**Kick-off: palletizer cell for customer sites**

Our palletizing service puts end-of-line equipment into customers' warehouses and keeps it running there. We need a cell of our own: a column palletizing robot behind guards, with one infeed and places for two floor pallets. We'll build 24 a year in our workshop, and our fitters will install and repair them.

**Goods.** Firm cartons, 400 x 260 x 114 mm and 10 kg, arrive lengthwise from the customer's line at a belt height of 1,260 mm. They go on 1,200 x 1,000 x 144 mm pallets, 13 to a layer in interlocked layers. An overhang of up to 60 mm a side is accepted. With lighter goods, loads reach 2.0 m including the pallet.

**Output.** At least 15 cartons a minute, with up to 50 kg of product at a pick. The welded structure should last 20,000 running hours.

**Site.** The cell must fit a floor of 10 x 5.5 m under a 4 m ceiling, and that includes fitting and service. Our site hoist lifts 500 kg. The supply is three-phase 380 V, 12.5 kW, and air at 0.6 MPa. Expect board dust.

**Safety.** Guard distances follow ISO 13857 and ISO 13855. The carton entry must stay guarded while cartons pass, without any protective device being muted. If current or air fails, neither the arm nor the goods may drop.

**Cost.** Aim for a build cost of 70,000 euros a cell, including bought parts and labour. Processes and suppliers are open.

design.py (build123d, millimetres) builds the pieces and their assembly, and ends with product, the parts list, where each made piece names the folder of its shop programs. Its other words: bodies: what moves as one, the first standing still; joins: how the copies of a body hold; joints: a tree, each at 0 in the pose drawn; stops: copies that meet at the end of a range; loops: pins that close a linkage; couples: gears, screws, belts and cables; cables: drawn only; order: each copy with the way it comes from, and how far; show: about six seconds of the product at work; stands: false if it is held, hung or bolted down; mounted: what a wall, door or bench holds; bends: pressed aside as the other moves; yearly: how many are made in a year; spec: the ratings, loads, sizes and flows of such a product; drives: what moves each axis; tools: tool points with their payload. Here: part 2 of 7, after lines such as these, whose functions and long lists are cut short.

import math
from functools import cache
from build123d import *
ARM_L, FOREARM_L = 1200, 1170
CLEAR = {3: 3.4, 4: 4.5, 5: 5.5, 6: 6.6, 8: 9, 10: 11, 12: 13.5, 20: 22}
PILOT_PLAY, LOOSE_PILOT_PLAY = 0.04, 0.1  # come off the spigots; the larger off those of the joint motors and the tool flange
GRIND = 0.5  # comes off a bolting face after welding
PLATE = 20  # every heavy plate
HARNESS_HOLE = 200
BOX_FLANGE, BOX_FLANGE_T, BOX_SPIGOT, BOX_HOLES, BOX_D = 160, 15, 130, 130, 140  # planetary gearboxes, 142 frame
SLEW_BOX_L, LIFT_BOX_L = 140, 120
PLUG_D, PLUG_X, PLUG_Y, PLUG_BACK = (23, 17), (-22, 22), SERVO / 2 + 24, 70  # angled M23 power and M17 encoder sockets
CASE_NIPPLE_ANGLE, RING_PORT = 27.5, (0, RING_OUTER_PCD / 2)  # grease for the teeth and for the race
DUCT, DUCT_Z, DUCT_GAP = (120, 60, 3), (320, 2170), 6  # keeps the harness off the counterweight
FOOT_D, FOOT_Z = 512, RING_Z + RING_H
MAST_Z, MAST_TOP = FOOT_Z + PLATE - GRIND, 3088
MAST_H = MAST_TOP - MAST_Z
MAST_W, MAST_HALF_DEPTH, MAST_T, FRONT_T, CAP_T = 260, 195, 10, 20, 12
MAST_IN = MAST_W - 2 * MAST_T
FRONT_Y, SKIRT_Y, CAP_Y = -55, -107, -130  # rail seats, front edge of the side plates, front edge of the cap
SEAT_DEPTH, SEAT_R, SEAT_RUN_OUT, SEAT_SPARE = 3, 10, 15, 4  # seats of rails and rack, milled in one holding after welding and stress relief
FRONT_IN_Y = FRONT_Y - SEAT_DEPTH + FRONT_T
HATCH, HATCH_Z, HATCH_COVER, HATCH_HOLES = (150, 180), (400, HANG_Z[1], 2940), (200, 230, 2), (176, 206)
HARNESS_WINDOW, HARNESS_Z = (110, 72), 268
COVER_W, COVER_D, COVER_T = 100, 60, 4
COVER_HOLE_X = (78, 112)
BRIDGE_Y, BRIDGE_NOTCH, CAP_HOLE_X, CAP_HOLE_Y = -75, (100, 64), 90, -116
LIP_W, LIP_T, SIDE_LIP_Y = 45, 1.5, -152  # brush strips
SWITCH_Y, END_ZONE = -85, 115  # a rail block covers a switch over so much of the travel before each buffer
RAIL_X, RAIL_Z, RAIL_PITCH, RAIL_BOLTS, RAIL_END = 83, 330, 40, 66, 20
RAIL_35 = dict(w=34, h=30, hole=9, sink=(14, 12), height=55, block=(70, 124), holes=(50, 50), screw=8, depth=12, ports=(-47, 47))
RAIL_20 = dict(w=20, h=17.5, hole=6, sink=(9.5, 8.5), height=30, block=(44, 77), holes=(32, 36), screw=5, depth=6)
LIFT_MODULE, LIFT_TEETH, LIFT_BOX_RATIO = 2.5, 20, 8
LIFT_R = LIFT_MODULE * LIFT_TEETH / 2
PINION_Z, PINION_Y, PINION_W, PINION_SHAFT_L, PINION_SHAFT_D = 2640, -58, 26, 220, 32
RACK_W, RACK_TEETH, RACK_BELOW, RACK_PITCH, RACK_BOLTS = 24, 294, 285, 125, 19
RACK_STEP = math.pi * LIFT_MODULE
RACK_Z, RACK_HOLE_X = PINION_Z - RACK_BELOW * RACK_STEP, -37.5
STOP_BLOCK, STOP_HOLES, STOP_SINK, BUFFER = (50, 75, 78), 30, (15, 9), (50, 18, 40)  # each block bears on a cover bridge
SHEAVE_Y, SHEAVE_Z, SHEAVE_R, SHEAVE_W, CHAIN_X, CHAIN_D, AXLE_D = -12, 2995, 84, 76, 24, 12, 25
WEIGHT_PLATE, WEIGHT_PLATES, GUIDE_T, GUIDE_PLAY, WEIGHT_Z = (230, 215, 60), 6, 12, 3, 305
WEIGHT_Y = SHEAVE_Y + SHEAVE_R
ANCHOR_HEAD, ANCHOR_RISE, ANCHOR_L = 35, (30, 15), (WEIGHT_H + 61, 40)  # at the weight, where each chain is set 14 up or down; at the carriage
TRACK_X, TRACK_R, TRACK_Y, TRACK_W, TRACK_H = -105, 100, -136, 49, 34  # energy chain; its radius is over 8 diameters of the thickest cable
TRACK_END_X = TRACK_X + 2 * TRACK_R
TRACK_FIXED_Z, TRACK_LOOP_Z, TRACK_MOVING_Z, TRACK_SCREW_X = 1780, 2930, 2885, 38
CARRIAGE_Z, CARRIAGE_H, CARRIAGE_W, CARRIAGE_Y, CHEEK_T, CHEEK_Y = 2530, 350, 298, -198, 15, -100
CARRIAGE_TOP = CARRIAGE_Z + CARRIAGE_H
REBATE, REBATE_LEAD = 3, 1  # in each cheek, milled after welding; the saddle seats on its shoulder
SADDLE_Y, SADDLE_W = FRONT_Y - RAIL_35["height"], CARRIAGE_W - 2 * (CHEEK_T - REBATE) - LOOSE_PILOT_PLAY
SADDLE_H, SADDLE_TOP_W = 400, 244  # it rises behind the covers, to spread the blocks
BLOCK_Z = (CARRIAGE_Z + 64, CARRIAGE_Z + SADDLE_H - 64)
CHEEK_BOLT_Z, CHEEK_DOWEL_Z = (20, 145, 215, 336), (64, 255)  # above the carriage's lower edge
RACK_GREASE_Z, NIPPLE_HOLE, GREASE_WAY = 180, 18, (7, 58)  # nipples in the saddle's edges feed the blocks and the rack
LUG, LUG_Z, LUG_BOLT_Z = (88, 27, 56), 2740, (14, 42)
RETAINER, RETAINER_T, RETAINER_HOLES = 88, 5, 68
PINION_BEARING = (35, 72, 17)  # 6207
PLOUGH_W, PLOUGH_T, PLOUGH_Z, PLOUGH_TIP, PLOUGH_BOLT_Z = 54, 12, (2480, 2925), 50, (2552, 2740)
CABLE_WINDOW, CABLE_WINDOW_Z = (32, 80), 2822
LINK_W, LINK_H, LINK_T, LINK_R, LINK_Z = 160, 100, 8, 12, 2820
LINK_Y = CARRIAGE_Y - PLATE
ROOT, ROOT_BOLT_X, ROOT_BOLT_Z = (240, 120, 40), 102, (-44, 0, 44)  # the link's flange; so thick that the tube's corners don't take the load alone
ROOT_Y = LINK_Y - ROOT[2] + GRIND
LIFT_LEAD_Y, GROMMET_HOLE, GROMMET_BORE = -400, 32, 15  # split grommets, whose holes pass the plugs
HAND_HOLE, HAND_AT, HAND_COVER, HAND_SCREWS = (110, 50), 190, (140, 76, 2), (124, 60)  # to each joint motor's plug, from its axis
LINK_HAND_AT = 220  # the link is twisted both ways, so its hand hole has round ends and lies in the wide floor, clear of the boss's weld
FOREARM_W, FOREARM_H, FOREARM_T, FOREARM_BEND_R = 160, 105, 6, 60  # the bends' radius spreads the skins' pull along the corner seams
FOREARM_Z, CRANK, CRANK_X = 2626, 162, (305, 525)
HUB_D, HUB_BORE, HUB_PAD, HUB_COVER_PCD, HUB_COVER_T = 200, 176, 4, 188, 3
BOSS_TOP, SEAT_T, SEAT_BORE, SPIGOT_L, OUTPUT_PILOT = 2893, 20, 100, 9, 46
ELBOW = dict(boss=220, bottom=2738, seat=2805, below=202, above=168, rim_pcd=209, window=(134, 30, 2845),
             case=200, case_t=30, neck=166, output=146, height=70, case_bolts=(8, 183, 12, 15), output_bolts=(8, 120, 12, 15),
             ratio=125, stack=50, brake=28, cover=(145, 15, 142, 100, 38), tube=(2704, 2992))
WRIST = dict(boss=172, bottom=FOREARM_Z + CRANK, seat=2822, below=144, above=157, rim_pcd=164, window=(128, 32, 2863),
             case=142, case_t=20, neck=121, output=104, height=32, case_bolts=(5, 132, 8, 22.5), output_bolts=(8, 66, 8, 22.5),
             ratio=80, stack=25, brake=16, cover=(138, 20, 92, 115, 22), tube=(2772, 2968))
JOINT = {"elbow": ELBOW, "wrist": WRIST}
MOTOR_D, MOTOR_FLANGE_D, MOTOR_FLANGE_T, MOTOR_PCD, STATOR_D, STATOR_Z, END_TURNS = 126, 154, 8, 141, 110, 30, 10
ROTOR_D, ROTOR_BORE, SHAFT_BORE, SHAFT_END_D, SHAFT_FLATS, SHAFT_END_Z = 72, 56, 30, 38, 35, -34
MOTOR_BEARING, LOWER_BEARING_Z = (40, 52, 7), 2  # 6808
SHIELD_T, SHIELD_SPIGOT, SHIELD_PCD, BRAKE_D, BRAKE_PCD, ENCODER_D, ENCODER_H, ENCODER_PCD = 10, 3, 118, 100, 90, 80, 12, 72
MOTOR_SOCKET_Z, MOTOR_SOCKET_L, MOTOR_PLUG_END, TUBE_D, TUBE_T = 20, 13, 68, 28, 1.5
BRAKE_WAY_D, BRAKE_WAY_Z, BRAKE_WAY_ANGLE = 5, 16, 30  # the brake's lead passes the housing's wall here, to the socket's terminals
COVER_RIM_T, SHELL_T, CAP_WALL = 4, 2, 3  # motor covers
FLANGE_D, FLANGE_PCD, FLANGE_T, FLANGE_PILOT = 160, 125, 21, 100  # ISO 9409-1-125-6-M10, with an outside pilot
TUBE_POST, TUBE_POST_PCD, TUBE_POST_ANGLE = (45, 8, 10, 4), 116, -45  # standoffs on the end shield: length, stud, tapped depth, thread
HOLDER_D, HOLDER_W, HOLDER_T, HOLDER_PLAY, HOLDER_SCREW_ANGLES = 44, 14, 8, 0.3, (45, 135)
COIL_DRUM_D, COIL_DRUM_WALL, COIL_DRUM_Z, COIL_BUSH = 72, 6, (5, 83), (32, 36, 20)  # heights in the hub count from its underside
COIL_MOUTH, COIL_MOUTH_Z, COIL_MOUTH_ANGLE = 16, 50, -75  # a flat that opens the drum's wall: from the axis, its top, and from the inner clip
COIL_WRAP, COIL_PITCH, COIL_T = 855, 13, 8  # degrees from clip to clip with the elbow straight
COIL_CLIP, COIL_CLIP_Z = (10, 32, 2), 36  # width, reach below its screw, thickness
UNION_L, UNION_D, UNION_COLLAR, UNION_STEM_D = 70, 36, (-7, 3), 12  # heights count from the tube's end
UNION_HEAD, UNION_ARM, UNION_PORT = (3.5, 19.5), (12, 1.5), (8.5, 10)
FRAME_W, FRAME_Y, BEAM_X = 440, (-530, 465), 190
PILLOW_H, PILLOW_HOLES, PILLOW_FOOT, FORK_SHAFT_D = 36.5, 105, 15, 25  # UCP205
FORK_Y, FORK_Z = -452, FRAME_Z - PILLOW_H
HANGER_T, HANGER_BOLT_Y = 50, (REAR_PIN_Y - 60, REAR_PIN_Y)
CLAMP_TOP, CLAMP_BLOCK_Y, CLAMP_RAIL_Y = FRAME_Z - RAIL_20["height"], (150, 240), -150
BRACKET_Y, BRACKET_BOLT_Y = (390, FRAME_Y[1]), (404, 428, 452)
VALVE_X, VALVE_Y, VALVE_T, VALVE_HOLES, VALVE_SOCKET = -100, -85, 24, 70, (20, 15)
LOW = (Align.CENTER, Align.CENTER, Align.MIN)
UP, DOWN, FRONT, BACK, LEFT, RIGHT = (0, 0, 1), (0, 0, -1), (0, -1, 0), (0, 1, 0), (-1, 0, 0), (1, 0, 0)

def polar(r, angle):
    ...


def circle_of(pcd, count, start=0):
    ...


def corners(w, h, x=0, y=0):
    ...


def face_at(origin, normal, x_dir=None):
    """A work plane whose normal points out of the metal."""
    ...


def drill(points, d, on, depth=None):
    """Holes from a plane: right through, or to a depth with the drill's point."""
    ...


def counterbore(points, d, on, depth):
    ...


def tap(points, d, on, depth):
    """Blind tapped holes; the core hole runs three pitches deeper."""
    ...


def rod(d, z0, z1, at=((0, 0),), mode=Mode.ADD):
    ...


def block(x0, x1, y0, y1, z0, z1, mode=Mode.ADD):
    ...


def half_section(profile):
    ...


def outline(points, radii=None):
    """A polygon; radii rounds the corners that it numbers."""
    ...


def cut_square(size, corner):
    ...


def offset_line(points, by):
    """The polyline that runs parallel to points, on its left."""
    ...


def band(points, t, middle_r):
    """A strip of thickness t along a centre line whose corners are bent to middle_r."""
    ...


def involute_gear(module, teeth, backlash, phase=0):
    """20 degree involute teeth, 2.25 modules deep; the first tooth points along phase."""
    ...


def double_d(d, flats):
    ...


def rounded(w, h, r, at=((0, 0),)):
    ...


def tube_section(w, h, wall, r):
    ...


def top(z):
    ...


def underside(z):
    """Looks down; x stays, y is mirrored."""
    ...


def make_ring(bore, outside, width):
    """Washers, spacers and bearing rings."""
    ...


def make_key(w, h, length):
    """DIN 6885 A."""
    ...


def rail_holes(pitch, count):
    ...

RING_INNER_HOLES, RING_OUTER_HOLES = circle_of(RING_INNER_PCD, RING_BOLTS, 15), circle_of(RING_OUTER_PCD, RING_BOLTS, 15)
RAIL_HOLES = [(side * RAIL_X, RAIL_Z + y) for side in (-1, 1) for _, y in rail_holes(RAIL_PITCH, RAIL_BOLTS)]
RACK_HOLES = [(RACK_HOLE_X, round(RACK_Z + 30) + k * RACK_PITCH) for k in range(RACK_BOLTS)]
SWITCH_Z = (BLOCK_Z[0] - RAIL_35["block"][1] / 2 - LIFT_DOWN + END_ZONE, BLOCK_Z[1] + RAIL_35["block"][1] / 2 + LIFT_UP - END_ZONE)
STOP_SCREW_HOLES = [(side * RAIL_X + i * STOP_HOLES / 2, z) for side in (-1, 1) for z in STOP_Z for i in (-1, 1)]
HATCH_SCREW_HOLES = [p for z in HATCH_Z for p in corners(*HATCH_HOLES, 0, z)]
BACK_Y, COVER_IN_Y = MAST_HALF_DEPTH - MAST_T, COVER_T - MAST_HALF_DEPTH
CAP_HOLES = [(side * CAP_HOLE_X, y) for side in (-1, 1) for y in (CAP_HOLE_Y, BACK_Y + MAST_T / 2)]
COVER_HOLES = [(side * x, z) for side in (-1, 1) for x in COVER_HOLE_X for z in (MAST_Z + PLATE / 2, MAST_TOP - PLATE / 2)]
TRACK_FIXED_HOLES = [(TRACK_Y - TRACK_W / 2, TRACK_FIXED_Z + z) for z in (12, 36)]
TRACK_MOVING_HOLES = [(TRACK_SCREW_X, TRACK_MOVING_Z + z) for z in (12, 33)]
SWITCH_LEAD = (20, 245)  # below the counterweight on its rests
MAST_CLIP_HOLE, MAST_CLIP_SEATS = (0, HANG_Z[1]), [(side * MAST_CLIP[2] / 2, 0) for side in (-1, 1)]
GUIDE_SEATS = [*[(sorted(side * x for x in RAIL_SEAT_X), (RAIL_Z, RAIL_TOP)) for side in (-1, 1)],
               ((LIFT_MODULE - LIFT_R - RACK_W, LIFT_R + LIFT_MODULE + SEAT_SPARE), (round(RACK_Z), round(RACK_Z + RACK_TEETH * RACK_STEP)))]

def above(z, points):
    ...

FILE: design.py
def make_mast_foot():
    with BuildPart() as foot:
        with BuildSketch():
            Circle(FOOT_D / 2)
            Circle(HARNESS_HOLE / 2 - 40, mode=Mode.SUBTRACT)
        extrude(amount=PLATE - GRIND)
        drill(RING_OUTER_HOLES, CLEAR[12], top(PLATE))
        drill([RING_PORT], 8, top(PLATE))
    return foot.part


def seat_corners(across, along):
    (x0, x1), y0, y1 = across, along[0] - SEAT_RUN_OUT - MAST_Z, along[1] + SEAT_RUN_OUT - MAST_Z
    return [(x0, y0), (x1, y0), (x1, y1), (x0, y1)]


def make_mast_front():
    with BuildPart() as plate:
        block(-MAST_IN / 2, MAST_IN / 2, 0, MAST_H, 0, FRONT_T)
        extrude(rounded(*HARNESS_WINDOW, 20, [(0, HARNESS_Z - MAST_Z)]), FRONT_T, mode=Mode.SUBTRACT)
        extrude(rounded(SHEAVE_W + 16, 2 * (MAST_TOP - SHEAVE_Z + SHEAVE_R), 12, [(0, MAST_H)]), FRONT_T, mode=Mode.SUBTRACT)
        for seat in GUIDE_SEATS:
            extrude(top(FRONT_T) * outline(seat_corners(*seat), dict.fromkeys(range(4), SEAT_R)), SEAT_DEPTH, dir=DOWN, mode=Mode.SUBTRACT)
        drill(above(MAST_Z, [*RAIL_HOLES, *STOP_SCREW_HOLES, MAST_CLIP_HOLE]), 8, top(FRONT_T))
        drill(above(MAST_Z, RACK_HOLES), 6, top(FRONT_T))
    return plate.part


def make_harness_duct():
    """A channel with its back on y = 0; its legs are stitch-welded to the mast's front plate."""
    (w, h, t), length = DUCT, DUCT_Z[1] - DUCT_Z[0]
    with BuildPart() as duct:
        block(-w / 2, w / 2, 0, h, 0, length)
        block(t - w / 2, w / 2 - t, t, h, 0, length, Mode.SUBTRACT)
    return duct.part


def make_mast_back():
    with BuildPart() as plate:
        block(-MAST_IN / 2, MAST_IN / 2, 0, MAST_H, 0, MAST_T)
        extrude(rounded(*HATCH, 25, [(0, z - MAST_Z) for z in HATCH_Z]), MAST_T, mode=Mode.SUBTRACT)
        drill(above(MAST_Z, HATCH_SCREW_HOLES), 5, top(MAST_T))
        tap([(side * CAP_HOLE_X, 0) for side in (-1, 1)], 5, face_at((0, MAST_H, MAST_T / 2), BACK), 12)
    return plate.part


def make_mast_side(switches=False):
    with BuildPart() as plate:
        block(SKIRT_Y, MAST_HALF_DEPTH, 0, MAST_H, 0, MAST_T)
        drill([(SHEAVE_Y, SHEAVE_Z - MAST_Z)], AXLE_D, top(MAST_T))
        if switches:
            drill([(SWITCH_Y, z - MAST_Z) for z in SWITCH_Z], 12, top(MAST_T))
            drill(above(MAST_Z, [SWITCH_LEAD]), GROMMET_HOLE, top(MAST_T))
    return plate.part


def make_cover_bridge():
    wide, narrow = MAST_W / 2 - COVER_T, MAST_IN / 2
    with BuildPart() as bridge:
        extrude(outline([(-wide, COVER_IN_Y), (wide, COVER_IN_Y), (wide, SKIRT_Y), (narrow, SKIRT_Y), (narrow, BRIDGE_Y), (-narrow, BRIDGE_Y),
                         (-narrow, SKIRT_Y), (-wide, SKIRT_Y)]), PLATE)
        extrude(rounded(*BRIDGE_NOTCH, 10, [(0, BRIDGE_Y)]), PLATE, mode=Mode.SUBTRACT)  # the sheave passes here
        tap([(side * x, 0) for side in (-1, 1) for x in COVER_HOLE_X], 6, face_at((0, COVER_IN_Y, PLATE / 2), FRONT), 15)
        drill([(side * CAP_HOLE_X, CAP_HOLE_Y) for side in (-1, 1)], 5, top(PLATE))
    return bridge.part


def make_mast_cap():
    with BuildPart() as cap:
        extrude(rounded(MAST_W, MAST_HALF_DEPTH - CAP_Y, 2, [(0, (MAST_HALF_DEPTH + CAP_Y) / 2)]), CAP_T)
        drill(CAP_HOLES, CLEAR[5], top(CAP_T))
    return cap.part


def make_hatch_cover():
    with BuildPart() as cover:
        extrude(rounded(*HATCH_COVER[:2], 10), HATCH_COVER[2])
        drill(corners(*HATCH_HOLES), CLEAR[5], top(HATCH_COVER[2]))
    return cover.part


def cover_section(side):
    return [(0, 0), (-side * COVER_W, 0), (-side * COVER_W, COVER_T), (-side * COVER_T, COVER_T), (-side * COVER_T, COVER_D), (0, COVER_D)]


def make_front_cover(side):
    """Aluminium angle; the origin is its outer corner at the foot. With the carriage run down, it lifts 500 and comes away."""
    with BuildPart() as cover:
        extrude(outline(cover_section(side)), MAST_H, dir=UP)
        drill([(x - side * MAST_W / 2, z - MAST_Z) for x, z in COVER_HOLES if x * side > 0], CLEAR[6], face_at((0, 0, 0), FRONT))
        if side < 0:
            drill([(y + MAST_HALF_DEPTH, z - MAST_Z) for y, z in TRACK_FIXED_HOLES], CLEAR[4], face_at((COVER_T, 0, 0), RIGHT))
    return cover.part


def plough_outline():
    (low, high), half = PLOUGH_Z, PLOUGH_W / 2
    right = [(2, low), (half, low + PLOUGH_TIP), (half, high - PLOUGH_TIP), (2, high)]
    return right + [(-x, y) for x, y in reversed(right)]


def make_slot_lip():
    """Brush strip that closes the slot."""
    with BuildPart() as lip:
        block(0.5, LIP_W, MAST_Z + PLATE + 1, MAST_TOP - PLATE - 1, 0, LIP_T)
        extrude(outline(plough_outline()), LIP_T, dir=UP, mode=Mode.SUBTRACT)
    return lip.part


def make_side_lip():
    """Brush strip behind a front cover."""
    with BuildPart() as lip:
        block(SIDE_LIP_Y, SKIRT_Y, MAST_Z + 1, MAST_TOP, 0, LIP_T)
        block(SADDLE_Y - PLATE - 1, SKIRT_Y, CARRIAGE_Z - 1, CARRIAGE_TOP + 1, 0, LIP_T, Mode.SUBTRACT)
    return lip.part


def make_rack():
    """Teeth toward +x, pitch line on x = 0, along y."""
    m, slope = LIFT_MODULE, math.tan(math.radians(20))
    root, tip = RACK_STEP / 4 - 1.25 * m * slope + 0.04, RACK_STEP / 4 + m * slope + 0.04
    teeth = [p for k in range(RACK_TEETH) for y in [k * RACK_STEP]
             for p in ((-1.25 * m, y + root), (m, y + tip), (m, y + RACK_STEP - tip), (-1.25 * m, y + RACK_STEP - root))]
    length, holes = RACK_TEETH * RACK_STEP, [(x + LIFT_R, z - RACK_Z) for x, z in RACK_HOLES]
    with BuildPart() as rack:
        extrude(Face(Wire.make_polygon([(m - RACK_W, 0), (-1.25 * m, 0), *teeth, (-1.25 * m, length), (m - RACK_W, length)])), RACK_W, dir=UP)
        drill(holes, 7, top(RACK_W))
        counterbore(holes, 11, top(RACK_W), 7)
    return rack.part


STOP_HOLE_XY, BUFFER_SEAT = [(side * STOP_HOLES / 2, 0) for side in (-1, 1)], face_at((0, STOP_BLOCK[2] / 2, RAIL_35["height"] + PLATE / 2 - SEAT_DEPTH), BACK)


def make_stop_block():
    """z = 0 lies on the mast; the buffer stands on the +y face."""
    w, reach, h = STOP_BLOCK
    with BuildPart() as stop:
        block(-w / 2, w / 2, -h / 2, h / 2, 0, reach)
        drill(STOP_HOLE_XY, CLEAR[8], top(reach))
        counterbore(STOP_HOLE_XY, STOP_SINK[0], top(reach), STOP_SINK[1])
        tap([(0, 0)], 8, BUFFER_SEAT, 18)
    return stop.part


def make_buffer():
    """The pair takes the 25 J of an overrun at the end zone's 250 mm/s in 7 mm."""
    w, t, h = BUFFER
    with BuildPart() as buffer:
        extrude(rounded(w, t, 3), h)
        revolve(half_section([(0, -16), (8, -16, 0.6), (8, 0), (0, 0)]), Axis.Z)
    return buffer.part


def make_limit_switch():
    with BuildPart() as switch:
        rod(12, -MAST_T, 32)
        with BuildSketch():
            RegularPolygon(8.5, 6, major_radius=False)
        extrude(amount=4)
    return switch.part


SHEAVE_BEARING, GROOVE_W = (AXLE_D, 52, 15), 19.5  # 6205; a BL434 chain (ISO 4347 LH0834) is 17.4 over its pins
SHEAVE_RIM_D, SHEAVE_GROOVE_D = 2 * SHEAVE_R + 2, 2 * SHEAVE_R - CHAIN_D
SHEAVE_GROOVES = [(side * CHAIN_X - GROOVE_W / 2, side * CHAIN_X + GROOVE_W / 2) for side in (-1, 1)]
SHEAVE_SEAT = SHEAVE_W / 2 - SHEAVE_BEARING[2]
SHEAVE_BORE = SHEAVE_BEARING[1] - 0.02  # N7, as the outer rings turn
SHEAVE = [(SHEAVE_BORE, -SHEAVE_W / 2, 0.5), (SHEAVE_RIM_D, -SHEAVE_W / 2, 1), (SHEAVE_RIM_D, SHEAVE_W / 2, 1), (SHEAVE_BORE, SHEAVE_W / 2, 0.5),
          (SHEAVE_BORE, SHEAVE_SEAT), (46, SHEAVE_SEAT), (46, -SHEAVE_SEAT), (SHEAVE_BORE, -SHEAVE_SEAT)]
AXLE = [(0, -MAST_W / 2), (AXLE_D - 0.02, -MAST_W / 2, 1), (AXLE_D - 0.02, MAST_W / 2, 1), (0, MAST_W / 2)]
SLEEVE_L, SLEEVE_D = (MAST_IN - SHEAVE_W) / 2 - 1, 42  # 1 short of each welded wall; the set screws locate the bearings
AXLE_SLEEVE = [(AXLE_D + 0.1, 0, 0.5), (32, 0), (32, 3), (SLEEVE_D, 3, 0.5), (SLEEVE_D, SLEEVE_L, 0.5), (AXLE_D + 0.1, SLEEVE_L, 0.5)]


def make_sheave():
    with BuildPart() as sheave:
        revolve(half_section(SHEAVE), Axis.Z)
        for z0, z1 in SHEAVE_GROOVES:
            revolve(half_section([(SHEAVE_GROOVE_D, z0), (200, z0), (200, z1), (SHEAVE_GROOVE_D, z1)]), Axis.Z, mode=Mode.SUBTRACT)
    return sheave.part


def make_sheave_axle():
    with BuildPart() as axle:
        revolve(half_section(AXLE), Axis.Z)
    return axle.part


def make_axle_sleeve():
    with BuildPart() as sleeve:
        revolve(half_section(AXLE_SLEEVE), Axis.Z)
        counterbore([(0, 0)], 8, face_at((0, SLEEVE_D / 2, SLEEVE_L / 2), BACK), SLEEVE_D / 2)
    return sleeve.part


WEIGHT_HOLES = [(side * CHAIN_X, 0) for side in (-1, 1)]


def weight_outline(w, depth):
    """It lies in the middle of the mast, and is notched for the harness duct; the origin is between the chains."""
    mid, notch = (FRONT_IN_Y + BACK_Y) / 2 - WEIGHT_Y, DUCT[0] / 2 + DUCT_GAP
    half = [(notch, FRONT_IN_Y + DUCT[1] + DUCT_GAP - WEIGHT_Y), (notch, mid - depth / 2), (w / 2, mid - depth / 2), (w / 2, mid + depth / 2)]
    return outline(half + [(-x, y) for x, y in half[::-1]], dict(enumerate((5, 5, 25, 25, 25, 25, 5, 5))))


def make_weight_plate():
    with BuildPart() as plate:
        extrude(weight_outline(*WEIGHT_PLATE[:2]), WEIGHT_PLATE[2], dir=UP)
        drill(WEIGHT_HOLES, CLEAR[12], top(WEIGHT_PLATE[2]))
    return plate.part


def make_weight_guide():
    with BuildPart() as guide:
        extrude(weight_outline(MAST_IN - GUIDE_PLAY, BACK_Y - FRONT_IN_Y - GUIDE_PLAY), GUIDE_T, dir=UP)
        drill(WEIGHT_HOLES, 12.5, top(GUIDE_T))
    return guide.part

@cache
def make_chain_anchor(length):
    """Leaf chain anchor bolt, M12."""
    with BuildPart() as anchor:
        revolve(half_section([(0, -length), (12, -length, 0.6), (12, 0), (0, 0)]), Axis.Z)
        extrude(cut_square(18, 2), ANCHOR_HEAD)
        for x in (-3.5, 3.5):
            block(x - 1.6, x + 1.6, -9, 9, ANCHOR_HEAD - 18, ANCHOR_HEAD, Mode.SUBTRACT)
    return anchor.part


def make_energy_chain():
    """With its fixed end bracket; z = 0 faces the saddle."""
    pad = COVER_T - MAST_W / 2

    def run(h):
        with BuildSketch() as shape:
            with Locations((TRACK_X + TRACK_R, TRACK_LOOP_Z)):
                Circle(TRACK_R + h / 2)
                Circle(TRACK_R - h / 2, mode=Mode.SUBTRACT)
                Rectangle(3 * TRACK_R, 2 * TRACK_R, align=(Align.CENTER, Align.MAX), mode=Mode.SUBTRACT)
            for x, y in ((TRACK_X, TRACK_FIXED_Z), (TRACK_END_X, TRACK_MOVING_Z)):
                with Locations((x, y)):
                    Rectangle(h, TRACK_LOOP_Z - y, align=(Align.CENTER, Align.MIN))
        return shape.sketch

    with BuildPart() as chain:
        extrude(run(TRACK_H), TRACK_W, dir=UP)
        block(pad, TRACK_X, TRACK_FIXED_Z, TRACK_FIXED_Z + 48, 0, TRACK_W)
        extrude(top(3) * run(TRACK_H - 6), TRACK_W - 6, dir=UP, mode=Mode.SUBTRACT)
        with Locations(*[(TRACK_X, y, TRACK_W / 2) for y in range(TRACK_FIXED_Z + 80, TRACK_LOOP_Z - 20, 46)]):
            Box(TRACK_H, 28, TRACK_W - 6, mode=Mode.SUBTRACT)
        counterbore([(z, 0) for _, z in TRACK_FIXED_HOLES], 4, face_at((pad, 0, TRACK_W / 2), LEFT), 10)
    return chain.part


def make_chain_bracket():
    with BuildPart() as bracket:
        block(TRACK_SCREW_X - 10, TRACK_END_X + TRACK_H / 2, TRACK_MOVING_Z, TRACK_MOVING_Z + 45, TRACK_Y - SADDLE_Y + PLATE, 0)
        drill(TRACK_MOVING_HOLES, CLEAR[5], top(0))
    return bracket.part


# ================================================================ Carriage and first link. Their plates have y up, from the carriage's lower edge.

BLOCK_SCREW_HOLES = [p for side in (-1, 1) for z in BLOCK_Z for p in corners(*RAIL_35["holes"], side * RAIL_X, z)]
LUG_HOLES = [(0, LUG_Z + z) for z in LUG_BOLT_Z]
RETAINER_SCREW_HOLES = corners(RETAINER_HOLES, RETAINER_HOLES, 0, PINION_Z)
SADDLE_MID, SADDLE_LIP_D, BLOCK_SINK, LUG_SINK = SADDLE_Y - PLATE / 2, 62, (15, 9), (18, 10.5)
BLOCK_GREASE_Z = [z + port - CARRIAGE_Z for z, port in zip(BLOCK_Z, RAIL_35["ports"][::-1])]
NIPPLE_Z = {-1: [*BLOCK_GREASE_Z, RACK_GREASE_Z], 1: BLOCK_GREASE_Z}
BLOCK_PORTS, RACK_PORT = [(side * RAIL_X, z) for side in (-1, 1) for z in BLOCK_GREASE_Z], (-RAIL_X, RACK_GREASE_Z)
ROOT_BOLTS = [(side * ROOT_BOLT_X, LINK_Z + z) for side in (-1, 1) for z in ROOT_BOLT_Z]
ROOT_DOWELS = [(side * ROOT_BOLT_X, LINK_Z + side * ROOT_BOLT_Z[-1] / 2) for side in (-1, 1)]


def saddle_outline(width=SADDLE_W):
    a, b = width / 2, SADDLE_TOP_W / 2
    return outline([(-a, 0), (a, 0), (a, CARRIAGE_H), (b, CARRIAGE_H), (b, SADDLE_H), (-b, SADDLE_H), (-b, CARRIAGE_H), (-a, CARRIAGE_H)],
                   {3: 10, 4: 6, 5: 6, 6: 10})


def saddle_edge(side):
    return face_at((side * SADDLE_W / 2, 0, PLATE / 2), (side, 0, 0))


def make_saddle():
    """z = 0 lies on the rail blocks."""
    with BuildPart() as saddle:
        extrude(saddle_outline(), PLATE)
        for holes, d, (sink, depth) in ((BLOCK_SCREW_HOLES, 8, BLOCK_SINK), (LUG_HOLES, 10, LUG_SINK)):
            drill(above(CARRIAGE_Z, holes), CLEAR[d], top(PLATE))
            counterbore(above(CARRIAGE_Z, holes), sink, top(PLATE), depth)
        drill(above(CARRIAGE_Z, RETAINER_SCREW_HOLES + TRACK_MOVING_HOLES), 5, top(PLATE))
        drill([(0, PINION_Z - CARRIAGE_Z)], SADDLE_LIP_D, top(PLATE))
        rod(PINION_BEARING[1], 0, PINION_BEARING[2], [(0, PINION_Z - CARRIAGE_Z)], Mode.SUBTRACT)
        for side, nipples in NIPPLE_Z.items():
            edge = saddle_edge(side)
            tap([(z, 0) for z in CHEEK_BOLT_Z], 10, edge, 21)
            drill([(z, 0) for z in CHEEK_DOWEL_Z], 10, edge, 22)
            drill([(z, 0) for z in nipples], GREASE_WAY[0], edge, GREASE_WAY[1])
            counterbore([(z, 0) for z in nipples], 8, edge, 8)
        drill([(x, -z) for x, z in BLOCK_PORTS], 4, underside(0), PLATE / 2)
        tap([(RACK_PORT[0], -RACK_PORT[1])], 6, underside(0), 9)
    return saddle.part


def make_grease_pipe():
    """With its swivel elbow; z = 0 lies on the saddle's back, and the mouth is over the mesh of rack and pinion."""
    x, deep = RAIL_X - LIFT_R + 9, SADDLE_Y - PINION_Y + PINION_W / 2
    with BuildPart() as pipe:
        block(-5, 5, -5, 5, -13, 0)
        rod(6, 0, 6)
        with BuildLine() as line:
            FilletPolyline((5, 0, -8), (x, 0, -8), (x, 0, deep), (x, -36, deep), radius=12)
        with BuildSketch(face_at((5, 0, -8), RIGHT)):
            Circle(2)
        sweep(path=line.wire())
    return pipe.part


ANCHOR_SEAT = face_at((0, LUG[2], SADDLE_Y - SHEAVE_Y + SHEAVE_R), BACK)


def make_chain_lug():
    """z = 0 lies on the saddle's back."""
    w, reach, h = LUG
    with BuildPart() as lug:
        block(-w / 2, w / 2, 0, h, -reach, 0)
        drill([(0, z) for z in LUG_BOLT_Z], 10, top(0))
        tap(WEIGHT_HOLES, 12, ANCHOR_SEAT, 30)
    return lug.part


def make_bearing_retainer():
    with BuildPart() as retainer:
        extrude(rounded(RETAINER, RETAINER, 8), RETAINER_T)
        drill([(0, 0)], SADDLE_LIP_D, top(RETAINER_T))
        drill(corners(RETAINER_HOLES, RETAINER_HOLES), CLEAR[5], top(RETAINER_T))
    return retainer.part


LIFT_TIP_D, LIFT_BACKLASH, LIFT_KEY = LIFT_MODULE * (LIFT_TEETH + 2), 0.1, (10, 8, 45)
JOURNAL_Z = PINION_Y - SADDLE_Y
CLIP_Z, CLIP_GROOVE, LIFT_KEY_Z, KEY_DEPTH = JOURNAL_Z + PINION_BEARING[2], (33, 1.6), PINION_SHAFT_L - 30, 5
JOURNAL_D, DRIVE_END_D = PINION_BEARING[0] + 0.01, PINION_SHAFT_D - 0.02
PINION_SHAFT = [(0, 0), (LIFT_TIP_D, 0, 1), (LIFT_TIP_D, PINION_W, 1), (43, PINION_W), (43, JOURNAL_Z, 0.5), (JOURNAL_D, JOURNAL_Z),
                (JOURNAL_D, CLIP_Z + 6, 1), (DRIVE_END_D, CLIP_Z + 6), (DRIVE_END_D, PINION_SHAFT_L, 1), (0, PINION_SHAFT_L)]
LIFT_KEY_SEAT = face_at((0, PINION_SHAFT_D / 2 - KEY_DEPTH, LIFT_KEY_Z), BACK, UP)


def make_pinion_shaft():
    with BuildPart() as shaft:
        revolve(half_section(PINION_SHAFT), Axis.Z)
        with BuildSketch():
            Circle(LIFT_TIP_D)
            add(involute_gear(LIFT_MODULE, LIFT_TEETH, LIFT_BACKLASH), mode=Mode.SUBTRACT)
        extrude(amount=PINION_W, mode=Mode.SUBTRACT)
        with Locations((0, 0, CLIP_Z)):
            add(make_ring(CLIP_GROOVE[0], 50, CLIP_GROOVE[1]), mode=Mode.SUBTRACT)
        with Locations(LIFT_KEY_SEAT):
            add(make_key(*LIFT_KEY), mode=Mode.SUBTRACT)
    return shaft.part


def make_lift_output():
    """Planet carrier with a keyed bore."""
    deep = LINK_Y - PINION_Y + PINION_SHAFT_L + 2
    with BuildPart() as output:
        revolve(half_section([(PINION_SHAFT_D, -10, 1), (60, -10), (60, 20.1), (100, 20.1), (100, LIFT_BOX_L - 55.1), (0, LIFT_BOX_L - 55.1),
                              (0, deep), (PINION_SHAFT_D, deep)]), Axis.Z)
        block(-LIFT_KEY[0] / 2, LIFT_KEY[0] / 2, 0, PINION_SHAFT_D / 2 + 3.3, -10, deep, Mode.SUBTRACT)
    return output.part


def make_carriage_plate():
    with BuildPart() as plate:
        block(-CARRIAGE_W / 2, CARRIAGE_W / 2, 0, CARRIAGE_H, 0, PLATE)
        extrude(rounded(*CABLE_WINDOW, 10, [(0, CABLE_WINDOW_Z - CARRIAGE_Z)]), PLATE, mode=Mode.SUBTRACT)
        drill([(0, PINION_Z - CARRIAGE_Z)], BOX_SPIGOT, top(PLATE))
        drill(corners(BOX_HOLES, BOX_HOLES, 0, PINION_Z - CARRIAGE_Z), 10, top(PLATE))
        drill([(0, z - CARRIAGE_Z) for z in PLOUGH_BOLT_Z], 5, top(PLATE))
        drill(above(CARRIAGE_Z, ROOT_BOLTS), 12, top(PLATE))
        drill(above(CARRIAGE_Z, ROOT_DOWELS), 10, top(PLATE))
    return plate.part


def cheek_outline():
    return outline([(CARRIAGE_Y, 0), (CHEEK_Y, 0), (CHEEK_Y, CARRIAGE_H), (CARRIAGE_Y, CARRIAGE_H)], {1: 6, 2: 6})


def rebate_z(side):
    return REBATE if side > 0 else CHEEK_T - REBATE


def make_cheek(side):
    """z runs toward the mast's right side."""
    z, shoulder = rebate_z(side), SADDLE_Y - PLATE
    rebate = [(shoulder, z - side * REBATE), (shoulder, z), (CHEEK_Y - REBATE_LEAD, z), (CHEEK_Y, z + side * REBATE_LEAD), (CHEEK_Y, z - side * REBATE)]
    with BuildPart() as cheek:
        extrude(cheek_outline(), CHEEK_T)
        extrude(Plane.XZ * outline(rebate), CARRIAGE_H, dir=BACK, mode=Mode.SUBTRACT)
        for heights, d in ((CHEEK_BOLT_Z, CLEAR[10]), (CHEEK_DOWEL_Z, 10), (NIPPLE_Z[side], NIPPLE_HOLE)):
            drill([(SADDLE_MID, y) for y in heights], d, top(CHEEK_T))
    return cheek.part


def make_link_flange():
    """The origin is on the link's axis, z = 0 on the carriage plate."""
    w, h, t = ROOT
    with BuildPart() as flange:
        extrude(rounded(w, h, 10), t - GRIND)
        extrude(rounded(*CABLE_WINDOW, 10, [(0, CABLE_WINDOW_Z - LINK_Z)]), t, mode=Mode.SUBTRACT)
        drill(above(LINK_Z, ROOT_BOLTS), CLEAR[12], top(t))
        drill(above(LINK_Z, ROOT_DOWELS), 10, top(t))
    return flange.part


def make_plough():
    """Parts the slot's lips ahead of the pinion shaft and the cables."""
    with BuildPart() as plough:
        extrude(outline(above(CARRIAGE_Z, plough_outline())), PLOUGH_T)
        extrude(rounded(*CABLE_WINDOW, 10, [(0, CABLE_WINDOW_Z - CARRIAGE_Z)]), PLOUGH_T, mode=Mode.SUBTRACT)
        drill([(0, PINION_Z - CARRIAGE_Z)], PINION_SHAFT_D + 10, top(PLOUGH_T))
        drill([(0, z - CARRIAGE_Z) for z in PLOUGH_BOLT_Z], CLEAR[5], top(PLOUGH_T))
    return plough.part


ELBOW_REACH = ARM_L + ROOT_Y
LINK_L = round(ELBOW_REACH - math.sqrt((ELBOW["boss"] / 2) ** 2 - (LINK_W / 2 - LINK_T) ** 2)) - 1
LINK_LEADS, LINK_FLOOR = [(x, ROOT_Y - LIFT_LEAD_Y) for x in PLUG_X], face_at((0, -LINK_H / 2, 0), FRONT)
LINK_HAND = face_at((0, -LINK_H / 2, ELBOW_REACH - LINK_HAND_AT), FRONT, UP)


def make_link_tube():
    """Along z from its flange; its far end is coped to the elbow boss."""
    with BuildPart() as tube:
        extrude(tube_section(LINK_W, LINK_H, LINK_T, LINK_R), LINK_L)
        drill([(0, 0)], ELBOW["boss"], face_at((0, LINK_H, ELBOW_REACH), BACK))
        counterbore(LINK_LEADS, GROMMET_HOLE, LINK_FLOOR, LINK_T)
        with BuildSketch(LINK_HAND):
            SlotOverall(*HAND_HOLE)
        extrude(amount=-LINK_T, mode=Mode.SUBTRACT)
        counterbore(corners(*HAND_SCREWS), 5, LINK_HAND, LINK_T)
    return tube.part


@cache
def make_hand_cover():
    with BuildPart() as cover:
        extrude(rounded(*HAND_COVER[:2], 6), HAND_COVER[2])
        drill(corners(*HAND_SCREWS), CLEAR[5], top(HAND_COVER[2]))
    return cover.part


# ================================================================ Elbow and wrist. The link's side of each boss is +y.


def bolts(spec):
    _, pcd, count, start = spec
    return circle_of(pcd, count, start)


def boss_profile(name):
    """z = 0 is the shoulder that the reducer is screwed to."""
    j = JOINT[name]
    low, high = j["bottom"] - j["seat"], BOSS_TOP - j["seat"]
    return [(j["below"], low, 1), (j["boss"], low, 1), (j["boss"], high, 0.5), (j["above"], high, 0.5), (j["above"], SEAT_T),
            (SEAT_BORE, SEAT_T, 1), (SEAT_BORE, 0, 1), (j["below"], 0)]


def cover_holes(name):
    return circle_of(JOINT[name]["rim_pcd"], 4)


MOTOR_HOLES, WINDOW_R, ELBOW_CASE_THREAD = circle_of(MOTOR_PCD, 6), 9, 17


def make_boss(name):
    j = JOINT[name]
    w, h, z = j["window"]
    with BuildPart() as boss:
        revolve(half_section(boss_profile(name)), Axis.Z)
        extrude(face_at((0, 0, z - j["seat"]), BACK) * rounded(w, h, WINDOW_R), j["boss"], mode=Mode.SUBTRACT)
        if name == "elbow":
            tap(bolts(j["case_bolts"]), j["case_bolts"][0], underside(0), ELBOW_CASE_THREAD)
        else:
            counterbore(bolts(j["case_bolts"]), j["case_bolts"][0], top(SEAT_T), SEAT_T)
        tap(MOTOR_HOLES, 6, top(SEAT_T), 14)
        counterbore(cover_holes(name)[1:2], 4, top(BOSS_TOP - j["seat"]), BOSS_TOP - z)
        tap([cover_holes(name)[k] for k in (0, 2, 3)], 4, top(BOSS_TOP - j["seat"]), 10)
    return boss.part


def make_reducer_case(name):
    j = JOINT[name]
    low, bore = 8 - j["height"] if name == "elbow" else 4 - j["height"], j["output"] + 0.1
    with BuildPart() as case:
        revolve(half_section([(bore, low), (j["neck"], low, 1), (j["neck"], -j["case_t"]), (j["case"], -j["case_t"], 0.5), (j["case"], 0, 0.5),
                              (SEAT_BORE - PILOT_PLAY, 0), (SEAT_BORE - PILOT_PLAY, SPIGOT_L, 1), (50.1, SPIGOT_L), (50.1, 5), (58.1, 1), (50.1, -3), (50.1, -6), (bore, -6),
                              (bore, -12), (bore + 8, -16), (bore, -20)]), Axis.Z)
        drill(bolts(j["case_bolts"]), CLEAR[j["case_bolts"][0]], top(0))
    return case.part


def make_reducer_output(name):
    j = JOINT[name]
    low, d = -j["height"], j["output"]
    with BuildPart() as output:
        revolve(half_section([(OUTPUT_PILOT, low, 0.5), (d, low, 1), (d, -20), (d + 8, -16), (d, -12), (d, -6.1), (50.1, -6.1), (50.1, low + 6),
                              (SHAFT_BORE, low + 6), (SHAFT_BORE, low + 5), (OUTPUT_PILOT, low + 5)]), Axis.Z)
        counterbore(bolts(j["output_bolts"]), 8, underside(low), 18)
    return output.part


def make_reducer_input(name):
    """Hollow crankshaft or wave generator; the motor shaft's flats drive it."""
    low = 6.1 - JOINT[name]["height"]
    with BuildPart() as shaft:
        revolve(half_section([(SHAFT_BORE, low), (50, low), (50, -3), (58, 1), (50, 5), (50, 8), (SHAFT_BORE, 8, 0.5)]), Axis.Z)
        extrude(top(8) * double_d(SHAFT_END_D + 0.04, SHAFT_FLATS + 0.04), SEAT_T + SHAFT_END_Z - 9, mode=Mode.SUBTRACT)
    return shaft.part


def motor_height(name):
    return STATOR_Z + JOINT[name]["stack"] + 2 * END_TURNS + SHIELD_SPIGOT + 1


def motor_housing_profile(name):
    """z = 0 is the flange's face on the boss."""
    h, pilot, seat = motor_height(name), SEAT_BORE - LOOSE_PILOT_PLAY, MOTOR_BEARING[1]
    return [(47, -SPIGOT_L), (pilot, -SPIGOT_L, 1), (pilot, 0), (MOTOR_FLANGE_D, 0, 0.5), (MOTOR_FLANGE_D, MOTOR_FLANGE_T, 0.5),
            (MOTOR_D, MOTOR_FLANGE_T), (MOTOR_D, h, 0.5), (STATOR_D, h, 0.5), (STATOR_D, STATOR_Z), (100, STATOR_Z), (100, 10), (seat, 10, 0.5),
            (seat, LOWER_BEARING_Z), (47, LOWER_BEARING_Z)]


SEAL, SEAL_GROOVE_Z, SEAL_GROOVE_W = (97, 2), -5.65, 2.65
BRAKE_WAY = face_at((*polar(MOTOR_D / 2, BRAKE_WAY_ANGLE), BRAKE_WAY_Z), (*polar(1, BRAKE_WAY_ANGLE), 0), UP)


def make_motor_housing(name):
    with BuildPart() as housing:
        revolve(half_section(motor_housing_profile(name)), Axis.Z)
        with Locations((0, 0, SEAL_GROOVE_Z)):
            add(make_ring(SEAL[0], 110, SEAL_GROOVE_W), mode=Mode.SUBTRACT)
        drill(MOTOR_HOLES, CLEAR[6], top(MOTOR_FLANGE_T))
        tap(circle_of(SHIELD_PCD, 4), 4, top(motor_height(name)), 12)
        counterbore([(0, 0)], 12, face_at((0, MOTOR_D / 2, MOTOR_SOCKET_Z), BACK), 20)
        counterbore([(0, 0)], BRAKE_WAY_D, BRAKE_WAY, 20)
    return housing.part


END_SHIELD = [(MOTOR_BEARING[1], -SHIELD_SPIGOT, 0.5), (STATOR_D - PILOT_PLAY, -SHIELD_SPIGOT, 0.5), (STATOR_D - PILOT_PLAY, 0), (MOTOR_D, 0, 0.5),
              (MOTOR_D, SHIELD_T, 0.5), (47, SHIELD_T), (47, MOTOR_BEARING[2] - SHIELD_SPIGOT + 0.2), (MOTOR_BEARING[1], MOTOR_BEARING[2] - SHIELD_SPIGOT + 0.2)]
ENCODER_HOLES, TUBE_POST_HOLES = circle_of(ENCODER_PCD, 3, 90), circle_of(TUBE_POST_PCD, 2, TUBE_POST_ANGLE)


def make_end_shield():
    with BuildPart() as shield:
        revolve(half_section(END_SHIELD), Axis.Z)
        drill(circle_of(SHIELD_PCD, 4), CLEAR[4], top(SHIELD_T))
        drill(circle_of(BRAKE_PCD, 4) + TUBE_POST_HOLES, 4, top(SHIELD_T))
        drill(ENCODER_HOLES, 3, top(SHIELD_T))
    return shield.part


def encoder_z(name):
    return motor_height(name) + SHIELD_T + JOINT[name]["brake"]


def motor_shaft_profile(name):
    h, stack, journal, drum = motor_height(name) - SHIELD_SPIGOT, JOINT[name]["stack"], MOTOR_BEARING[0] + 0.01, ROTOR_BORE - 0.05
    low, rotor, end = LOWER_BEARING_Z + MOTOR_BEARING[2], STATOR_Z + END_TURNS, encoder_z(name) + ENCODER_H
    return [(SHAFT_BORE, SHAFT_END_Z, 0.5), (SHAFT_END_D, SHAFT_END_Z, 0.5), (SHAFT_END_D, 0), (journal, 0, 0.5), (journal, low), (43.5, low),
            (43.5, rotor - 4), (62, rotor - 4, 0.5), (62, rotor), (drum, rotor), (drum, rotor + stack, 1), (43.5, rotor + stack), (43.5, h),
            (journal, h), (journal, h + 9, 0.5), (SHAFT_END_D, h + 9), (SHAFT_END_D, end, 0.5), (SHAFT_BORE, end, 0.5)]


def shaft_flats(name):
    """From and to: for the reducer, and for the brake's disc."""
    return [(SHAFT_END_Z, -10), (motor_height(name) + SHIELD_T, encoder_z(name) + ENCODER_H)]


def make_motor_shaft(name):
    with BuildPart() as shaft:
        revolve(half_section(motor_shaft_profile(name)), Axis.Z)
        for z0, z1 in shaft_flats(name):
            block(SHAFT_FLATS / 2, 30, -30, 30, z0, z1, Mode.SUBTRACT)
            block(-30, -SHAFT_FLATS / 2, -30, 30, z0, z1, Mode.SUBTRACT)
    return shaft.part


def make_stator(name):
    """Laminations between two potted end turns."""
    a, b, d, bore = END_TURNS, END_TURNS + JOINT[name]["stack"], STATOR_D - 0.05, ROTOR_D + 1.6
    with BuildPart() as stator:
        revolve(half_section([(bore + 4, 0, 2), (d, 0, 0.5), (d, b), (d - 6, b), (d - 6, b + a, 2), (bore + 4, b + a, 2), (bore + 4, b), (bore, b),
                              (bore, a), (bore + 4, a)]), Axis.Z)
        with Locations((0, 0, a)), PolarLocations(bore / 2, 18):
            Box(4, 2.5, b - a, align=LOW, mode=Mode.SUBTRACT)
    return stator.part


def make_rotor(name):
    return make_ring(ROTOR_BORE, ROTOR_D, JOINT[name]["stack"])


BRAKE_THREAD = {"elbow": 10, "wrist": 6}


def make_brake_body(name):
    h = JOINT[name]["brake"]
    with BuildPart() as body:
        revolve(half_section([(44, 0), (BRAKE_D, 0), (BRAKE_D, h, 1), (44, h), (44, 9.2), (78, 9.2), (78, 3), (44, 3)]), Axis.Z)
        drill(circle_of(BRAKE_PCD, 4), CLEAR[4], top(h))
        counterbore(ENCODER_HOLES, 3, top(h), BRAKE_THREAD[name])
    return body.part


def make_brake_disc():
    with BuildPart() as disc:
        rod(76, 3.1, 9.1)
        extrude(double_d(SHAFT_END_D + 0.04, SHAFT_FLATS + 0.04), 10, mode=Mode.SUBTRACT)
    return disc.part


def make_encoder_head():
    with BuildPart() as head:
        revolve(half_section([(62, 0), (ENCODER_D, 0), (ENCODER_D, ENCODER_H), (46, ENCODER_H), (46, 9), (62, 9)]), Axis.Z)
        with Locations(Rot(0, 0, 45) * Pos(ENCODER_D / 2, 0, 0)):
            Box(8, 14, ENCODER_H, align=LOW)  # socket
        drill(ENCODER_HOLES, CLEAR[3], top(ENCODER_H))
    return head.part


def make_encoder_ring():
    with BuildPart() as ring:
        revolve(half_section([(SHAFT_END_D, 2), (60, 2), (60, 8.5), (45, 8.5), (45, ENCODER_H), (SHAFT_END_D, ENCODER_H)]), Axis.Z)
    return ring.part


MOTOR_SOCKET_SEAT = face_at((0, MOTOR_D / 2, MOTOR_SOCKET_Z), BACK)


def make_motor_socket():
    with BuildPart() as socket:
        revolve(half_section([(0, -10), (12, -10, 0.5), (12, 0), (18, 0), (18, 3), (12, 3), (12, 4), (11, 4), (11, 6), (12, 6), (12, MOTOR_SOCKET_L, 1),
                              (0, MOTOR_SOCKET_L)]), Axis.Z)
    return socket.part


def make_motor_plug():
    """Push-pull plug in its socket's coordinates."""
    with BuildPart() as plug:
        revolve(half_section([(12.1, 4.1), (14, 4.1), (14, 20), (20, 20, 1), (20, MOTOR_PLUG_END, 3), (0, MOTOR_PLUG_END), (0, MOTOR_SOCKET_L),
                              (9, MOTOR_SOCKET_L), (9, 20), (12.1, 20), (12.1, 5.95), (11.1, 5.95), (11.1, 5.2)]), Axis.Z)
        with Locations((0, 0, 4)), PolarLocations(8, 3):
            Box(6, 6, 15, align=LOW, mode=Mode.SUBTRACT)
    return plug.part


def cable_tube_profile(name):
    """Both mouths are chamfered, so that they don't chafe the cables."""
    (low, high), bore = JOINT[name]["tube"], TUBE_D - 2 * TUBE_T
    return [(bore, 0, 0.8), (TUBE_D, 0), (TUBE_D, high - low), (bore, high - low, 0.8)]


def make_cable_tube(name):
    with BuildPart() as tube:
        revolve(half_section(cable_tube_profile(name)), Axis.Z)
    return tube.part


HOLDER_HOLES = circle_of(TUBE_POST_PCD, 2)
HOLDER_SCREW_SEATS = [face_at((*polar(HOLDER_D / 2, a), HOLDER_T / 2), (*polar(1, a), 0), UP) for a in HOLDER_SCREW_ANGLES]


def make_tube_holder():
    """Bridges the elbow's encoder, and holds the cable tube by two set screws."""
    with BuildPart() as holder:
        with BuildSketch():
            Circle(HOLDER_D / 2)
            SlotCenterToCenter(TUBE_POST_PCD, HOLDER_W)
            Circle((TUBE_D + HOLDER_PLAY) / 2, mode=Mode.SUBTRACT)
        extrude(amount=HOLDER_T)
        drill(HOLDER_HOLES, CLEAR[4], top(HOLDER_T))
        for seat in HOLDER_SCREW_SEATS:
            counterbore([(0, 0)], 4, seat, HOLDER_D / 2)
    return holder.part


def make_union_barrel():
    """It turns with the head."""
    (low, high), d, bore = UNION_COLLAR, TUBE_D - 2 * TUBE_T - 0.5, UNION_STEM_D + 0.1
    with BuildPart() as barrel:
        revolve(half_section([(0, -UNION_L), (d, -UNION_L, 1), (d, 0), (TUBE_D, 0), (TUBE_D, low, 0.5), (UNION_D, low), (UNION_D, high), (bore, high),
                              (bore, 10 - UNION_L), (0, 10 - UNION_L)]), Axis.Z)
    return barrel.part


UNION_ARM_Z = WRIST["seat"] + SEAT_T + motor_height("wrist") + SHIELD_T + TUBE_POST[0] - WRIST["tube"][1]


def make_union_stem():
    """Its springy torque arm, along +x, holds it to the forearm; hose and cable enter from -x."""
    (low, high), (w, t) = UNION_HEAD, UNION_ARM
    with BuildPart() as stem:
        extrude(top(low) * cut_square(UNION_D, 4), high - low)
        rod(UNION_STEM_D, 10.1 - UNION_L, low)
        with BuildSketch(top(UNION_ARM_Z)):
            SlotCenterPoint((TUBE_POST_PCD / 4, 0), HOLDER_HOLES[0], w)
        extrude(amount=t)
        drill(HOLDER_HOLES[:1], CLEAR[4], top(high))
    return stem.part


def make_cover_rim(name):
    size, corner, *_ = JOINT[name]["cover"]
    with BuildPart() as rim:
        rod(JOINT[name]["boss"] - 1, 0, COVER_RIM_T)
        extrude(cut_square(size - 3 * SHELL_T, corner - 1), COVER_RIM_T, mode=Mode.SUBTRACT)
        drill(cover_holes(name), CLEAR[4], top(COVER_RIM_T))
    return rim.part


def shell_line(name):
    size, corner, *_ = JOINT[name]["cover"]
    a, b = (size - SHELL_T) / 2, size / 2 - corner
    return [(a, 0), (a, b), (b, a), (-b, a), (-a, b), (-a, 0)]


def shell_height(name):
    return JOINT[name]["cover"][2] - COVER_RIM_T - SHELL_T


def make_cover_shell(name):
    """Half of a motor cover's wall."""
    with BuildPart() as shell:
        extrude(band(shell_line(name), SHELL_T, 1.5 * SHELL_T), shell_height(name) / 2, both=True)
    return shell.part


def make_cover_lid(name):
    size, corner, _, cap_d, _ = JOINT[name]["cover"]
    with BuildPart() as lid:
        extrude(cut_square(size, corner), SHELL_T)
        drill([(0, 0)], cap_d - 2 * CAP_WALL, top(SHELL_T))
    return lid.part


def dome_profile(name):
    *_, d, h = JOINT[name]["cover"]
    return [(d - 2 * CAP_WALL, 0, 0.5), (d, 0), (d, h, 3), (0, h), (0, h - CAP_WALL), (d - 2 * CAP_WALL, h - CAP_WALL, 2)]


def make_cover_dome(name):
    with BuildPart() as dome:
        revolve(half_section(dome_profile(name)), Axis.Z)
    return dome.part


# ================================================================ Forearm. x runs from the elbow to the wrist, y is up from its underside.

HUB_TOP = FOREARM_H + HUB_PAD
HUB_FLOOR, HUB_WINDOW, COIL_BUSH_Z = FOREARM_H - PLATE, (110, 50, 48), HUB_TOP + 4 - COIL_BUSH[2]
ELBOW_HUB = [(HUB_BORE, 0, 0.5), (HUB_D, 0, 0.5), (HUB_D, FOREARM_H, 1), (ELBOW["output"], FOREARM_H), (ELBOW["output"], HUB_TOP, 0.5),
             (OUTPUT_PILOT - PILOT_PLAY, HUB_TOP), (OUTPUT_PILOT - PILOT_PLAY, HUB_TOP + 4, 0.5), (COIL_BUSH[1], HUB_TOP + 4, 0.5),
             (COIL_BUSH[1], COIL_BUSH_Z), (COIL_BUSH[0] + 1, COIL_BUSH_Z), (COIL_BUSH[0] + 1, HUB_FLOOR, 1), (HUB_BORE, HUB_FLOOR)]
HUB_CLIP_HOLE = face_at((HUB_D / 2, 0, COIL_CLIP_Z), RIGHT)
FOREARM_IN = FOREARM_W - 2 * FOREARM_T


def crank_line(start, end):
    mid = FOREARM_H / 2
    return [(start, mid), (CRANK_X[0], mid), (CRANK_X[1], mid + CRANK), (end, mid + CRANK)]

def skin_line(side):
    """Centre line of the top (1) or bottom (-1) plate."""
    return offset_line(crank_line(*FOREARM_ENDS), side * (FOREARM_H - FOREARM_T) / 2)


FOREARM_ENDS = (math.sqrt(HUB_D ** 2 - FOREARM_IN ** 2) / 2, FOREARM_L - math.sqrt(WRIST["boss"] ** 2 - FOREARM_IN ** 2) / 2)


FOREARM_HAND = (FOREARM_L - HAND_AT, CRANK + FOREARM_H / 2)


def make_forearm_side(hand_hole=False):
    upper, lower = (offset_line(crank_line(*FOREARM_ENDS), side * FOREARM_H / 2) for side in (1, -1))
    inner, outer = FOREARM_BEND_R, FOREARM_BEND_R + FOREARM_T
    with BuildPart() as plate:
        extrude(outline(lower + upper[::-1], {1: outer, 2: inner, 5: outer, 6: inner}), FOREARM_T)
        if hand_hole:
            extrude(rounded(*HAND_HOLE, 15, [FOREARM_HAND]), FOREARM_T, mode=Mode.SUBTRACT)
            drill(corners(*HAND_SCREWS, *FOREARM_HAND), 5, top(FOREARM_T))
    return plate.part


def make_forearm_skin(side):
    with BuildPart() as plate:
        extrude(band(skin_line(side), FOREARM_T, FOREARM_BEND_R + FOREARM_T / 2), FOREARM_IN / 2, both=True)
        drill([(0, 0)], HUB_D, face_at((0, 300, 0), BACK))
        drill([(FOREARM_L, 0)], WRIST["boss"], face_at((0, 300, 0), BACK))
    return plate.part


def make_elbow_hub():
    w, h, z = HUB_WINDOW
    with BuildPart() as hub:
        revolve(half_section(ELBOW_HUB), Axis.Z)
        extrude(face_at((0, 0, z), BACK) * rounded(w, h, WINDOW_R), HUB_D, mode=Mode.SUBTRACT)
        drill(bolts(ELBOW["output_bolts"]), CLEAR[8], top(HUB_TOP))
        tap(circle_of(HUB_COVER_PCD, 4, 45), 5, underside(0), 12)
        counterbore([(0, 0)], 4, HUB_CLIP_HOLE, HUB_D - HUB_BORE)
    return hub.part


COIL_DRUM_BORE, COIL_NECK_D, COIL_NECK_Z = COIL_DRUM_D - 2 * COIL_DRUM_WALL, COIL_BUSH[0] - 0.1, (ELBOW["tube"][0] - FOREARM_Z, HUB_TOP + 3)
COIL_DRUM = [(COIL_DRUM_BORE, COIL_DRUM_Z[0], 1), (COIL_DRUM_D, COIL_DRUM_Z[0], 1), (COIL_DRUM_D, COIL_DRUM_Z[1], 0.5), (COIL_NECK_D, COIL_DRUM_Z[1]),
             (COIL_NECK_D, COIL_NECK_Z[1], 0.5), (TUBE_D + 0.1, COIL_NECK_Z[1], 0.5), (TUBE_D + 0.1, COIL_NECK_Z[0]), (COIL_DRUM_BORE, COIL_NECK_Z[0])]
DRUM_CLIP_SEAT = Plane(Rot(0, 0, -COIL_MOUTH_ANGLE) * face_at((COIL_DRUM_D / 2, 0, COIL_CLIP_Z), RIGHT).location)


def make_coil_drum():
    """It hangs on the elbow's cable tube, and its neck runs in the hub's bush. The lines come out of its mouth, toward +x."""
    with BuildPart() as drum:
        revolve(half_section(COIL_DRUM), Axis.Z)
        block(COIL_MOUTH, COIL_DRUM_D, -COIL_DRUM_D, COIL_DRUM_D, 0, COIL_MOUTH_Z, Mode.SUBTRACT)
        counterbore([(0, 0)], 4, DRUM_CLIP_SEAT, 2 * COIL_DRUM_WALL)
    return drum.part


@cache
def make_coil_clip():
    """z = 0 lies on the wall, y is up; the four lines lie one above the other behind its finger."""
    w, reach, t = COIL_CLIP
    with BuildPart() as clip:
        block(-w / 2, w / 2, -w / 2, w / 2, 0, t)
        block(-w / 2, w / 2, -reach, -w / 2, 0, COIL_T + t)
        block(-w / 2, w / 2, -reach, -w / 2 - t, 0, COIL_T, Mode.SUBTRACT)
        drill([(0, 0)], CLEAR[4], top(t))
    return clip.part


def make_hub_cover():
    with BuildPart() as cover:
        rod(HUB_D, 0, HUB_COVER_T)
        drill(circle_of(HUB_COVER_PCD, 4, 45), CLEAR[5], top(HUB_COVER_T))
    return cover.part


TOOL_FLANGE = [(TUBE_D + 0.1, -FLANGE_T, 1), (84, -FLANGE_T), (84, -FLANGE_T - 6), (FLANGE_PILOT - LOOSE_PILOT_PLAY, -FLANGE_T - 6, 1),
               (FLANGE_PILOT - LOOSE_PILOT_PLAY, -FLANGE_T), (FLANGE_D, -FLANGE_T, 0.5), (FLANGE_D, -5, 1), (WRIST["output"], -5), (WRIST["output"], 0, 0.5),
               (OUTPUT_PILOT - PILOT_PLAY, 0), (OUTPUT_PILOT - PILOT_PLAY, 4, 0.5), (TUBE_D + 0.1, 4, 0.5)]
FLANGE_HOLES, FLANGE_DOWEL = circle_of(FLANGE_PCD, 6), (0, FLANGE_PCD / 2)


def make_tool_flange():
    with BuildPart() as flange:
        revolve(half_section(TOOL_FLANGE), Axis.Z)
        drill(bolts(WRIST["output_bolts"]), CLEAR[8], top(0))
        drill([*FLANGE_HOLES, FLANGE_DOWEL], 10, top(0))
    return flange.part


# ================================================================ Head

CLAMP_RAIL_PITCH, CLAMP_RAIL_BOLTS = 60, 8
PILLOW_SCREW_HOLES = corners(2 * BEAM_X, PILLOW_HOLES, 0, FORK_Y)
CLAMP_RAIL_HOLES = [(side * BEAM_X, CLAMP_RAIL_Y + y) for side in (-1, 1) for _, y in rail_holes(CLAMP_RAIL_PITCH, CLAMP_RAIL_BOLTS)]
CLAMP_BLOCKS = [(side * BEAM_X, y) for side in (-1, 1) for y in CLAMP_BLOCK_Y]
CLAMP_BLOCK_HOLES = [p for at in CLAMP_BLOCKS for p in corners(*RAIL_20["holes"], *at)]
HANGER_HOLES = [(0, y) for y in HANGER_BOLT_Y]
BRACKET_HOLES = [(0, y) for y in BRACKET_BOLT_Y]
VALVE_SCREW_HOLES = [(VALVE_X + side * VALVE_HOLES / 2, VALVE_Y) for side in (-1, 1)]
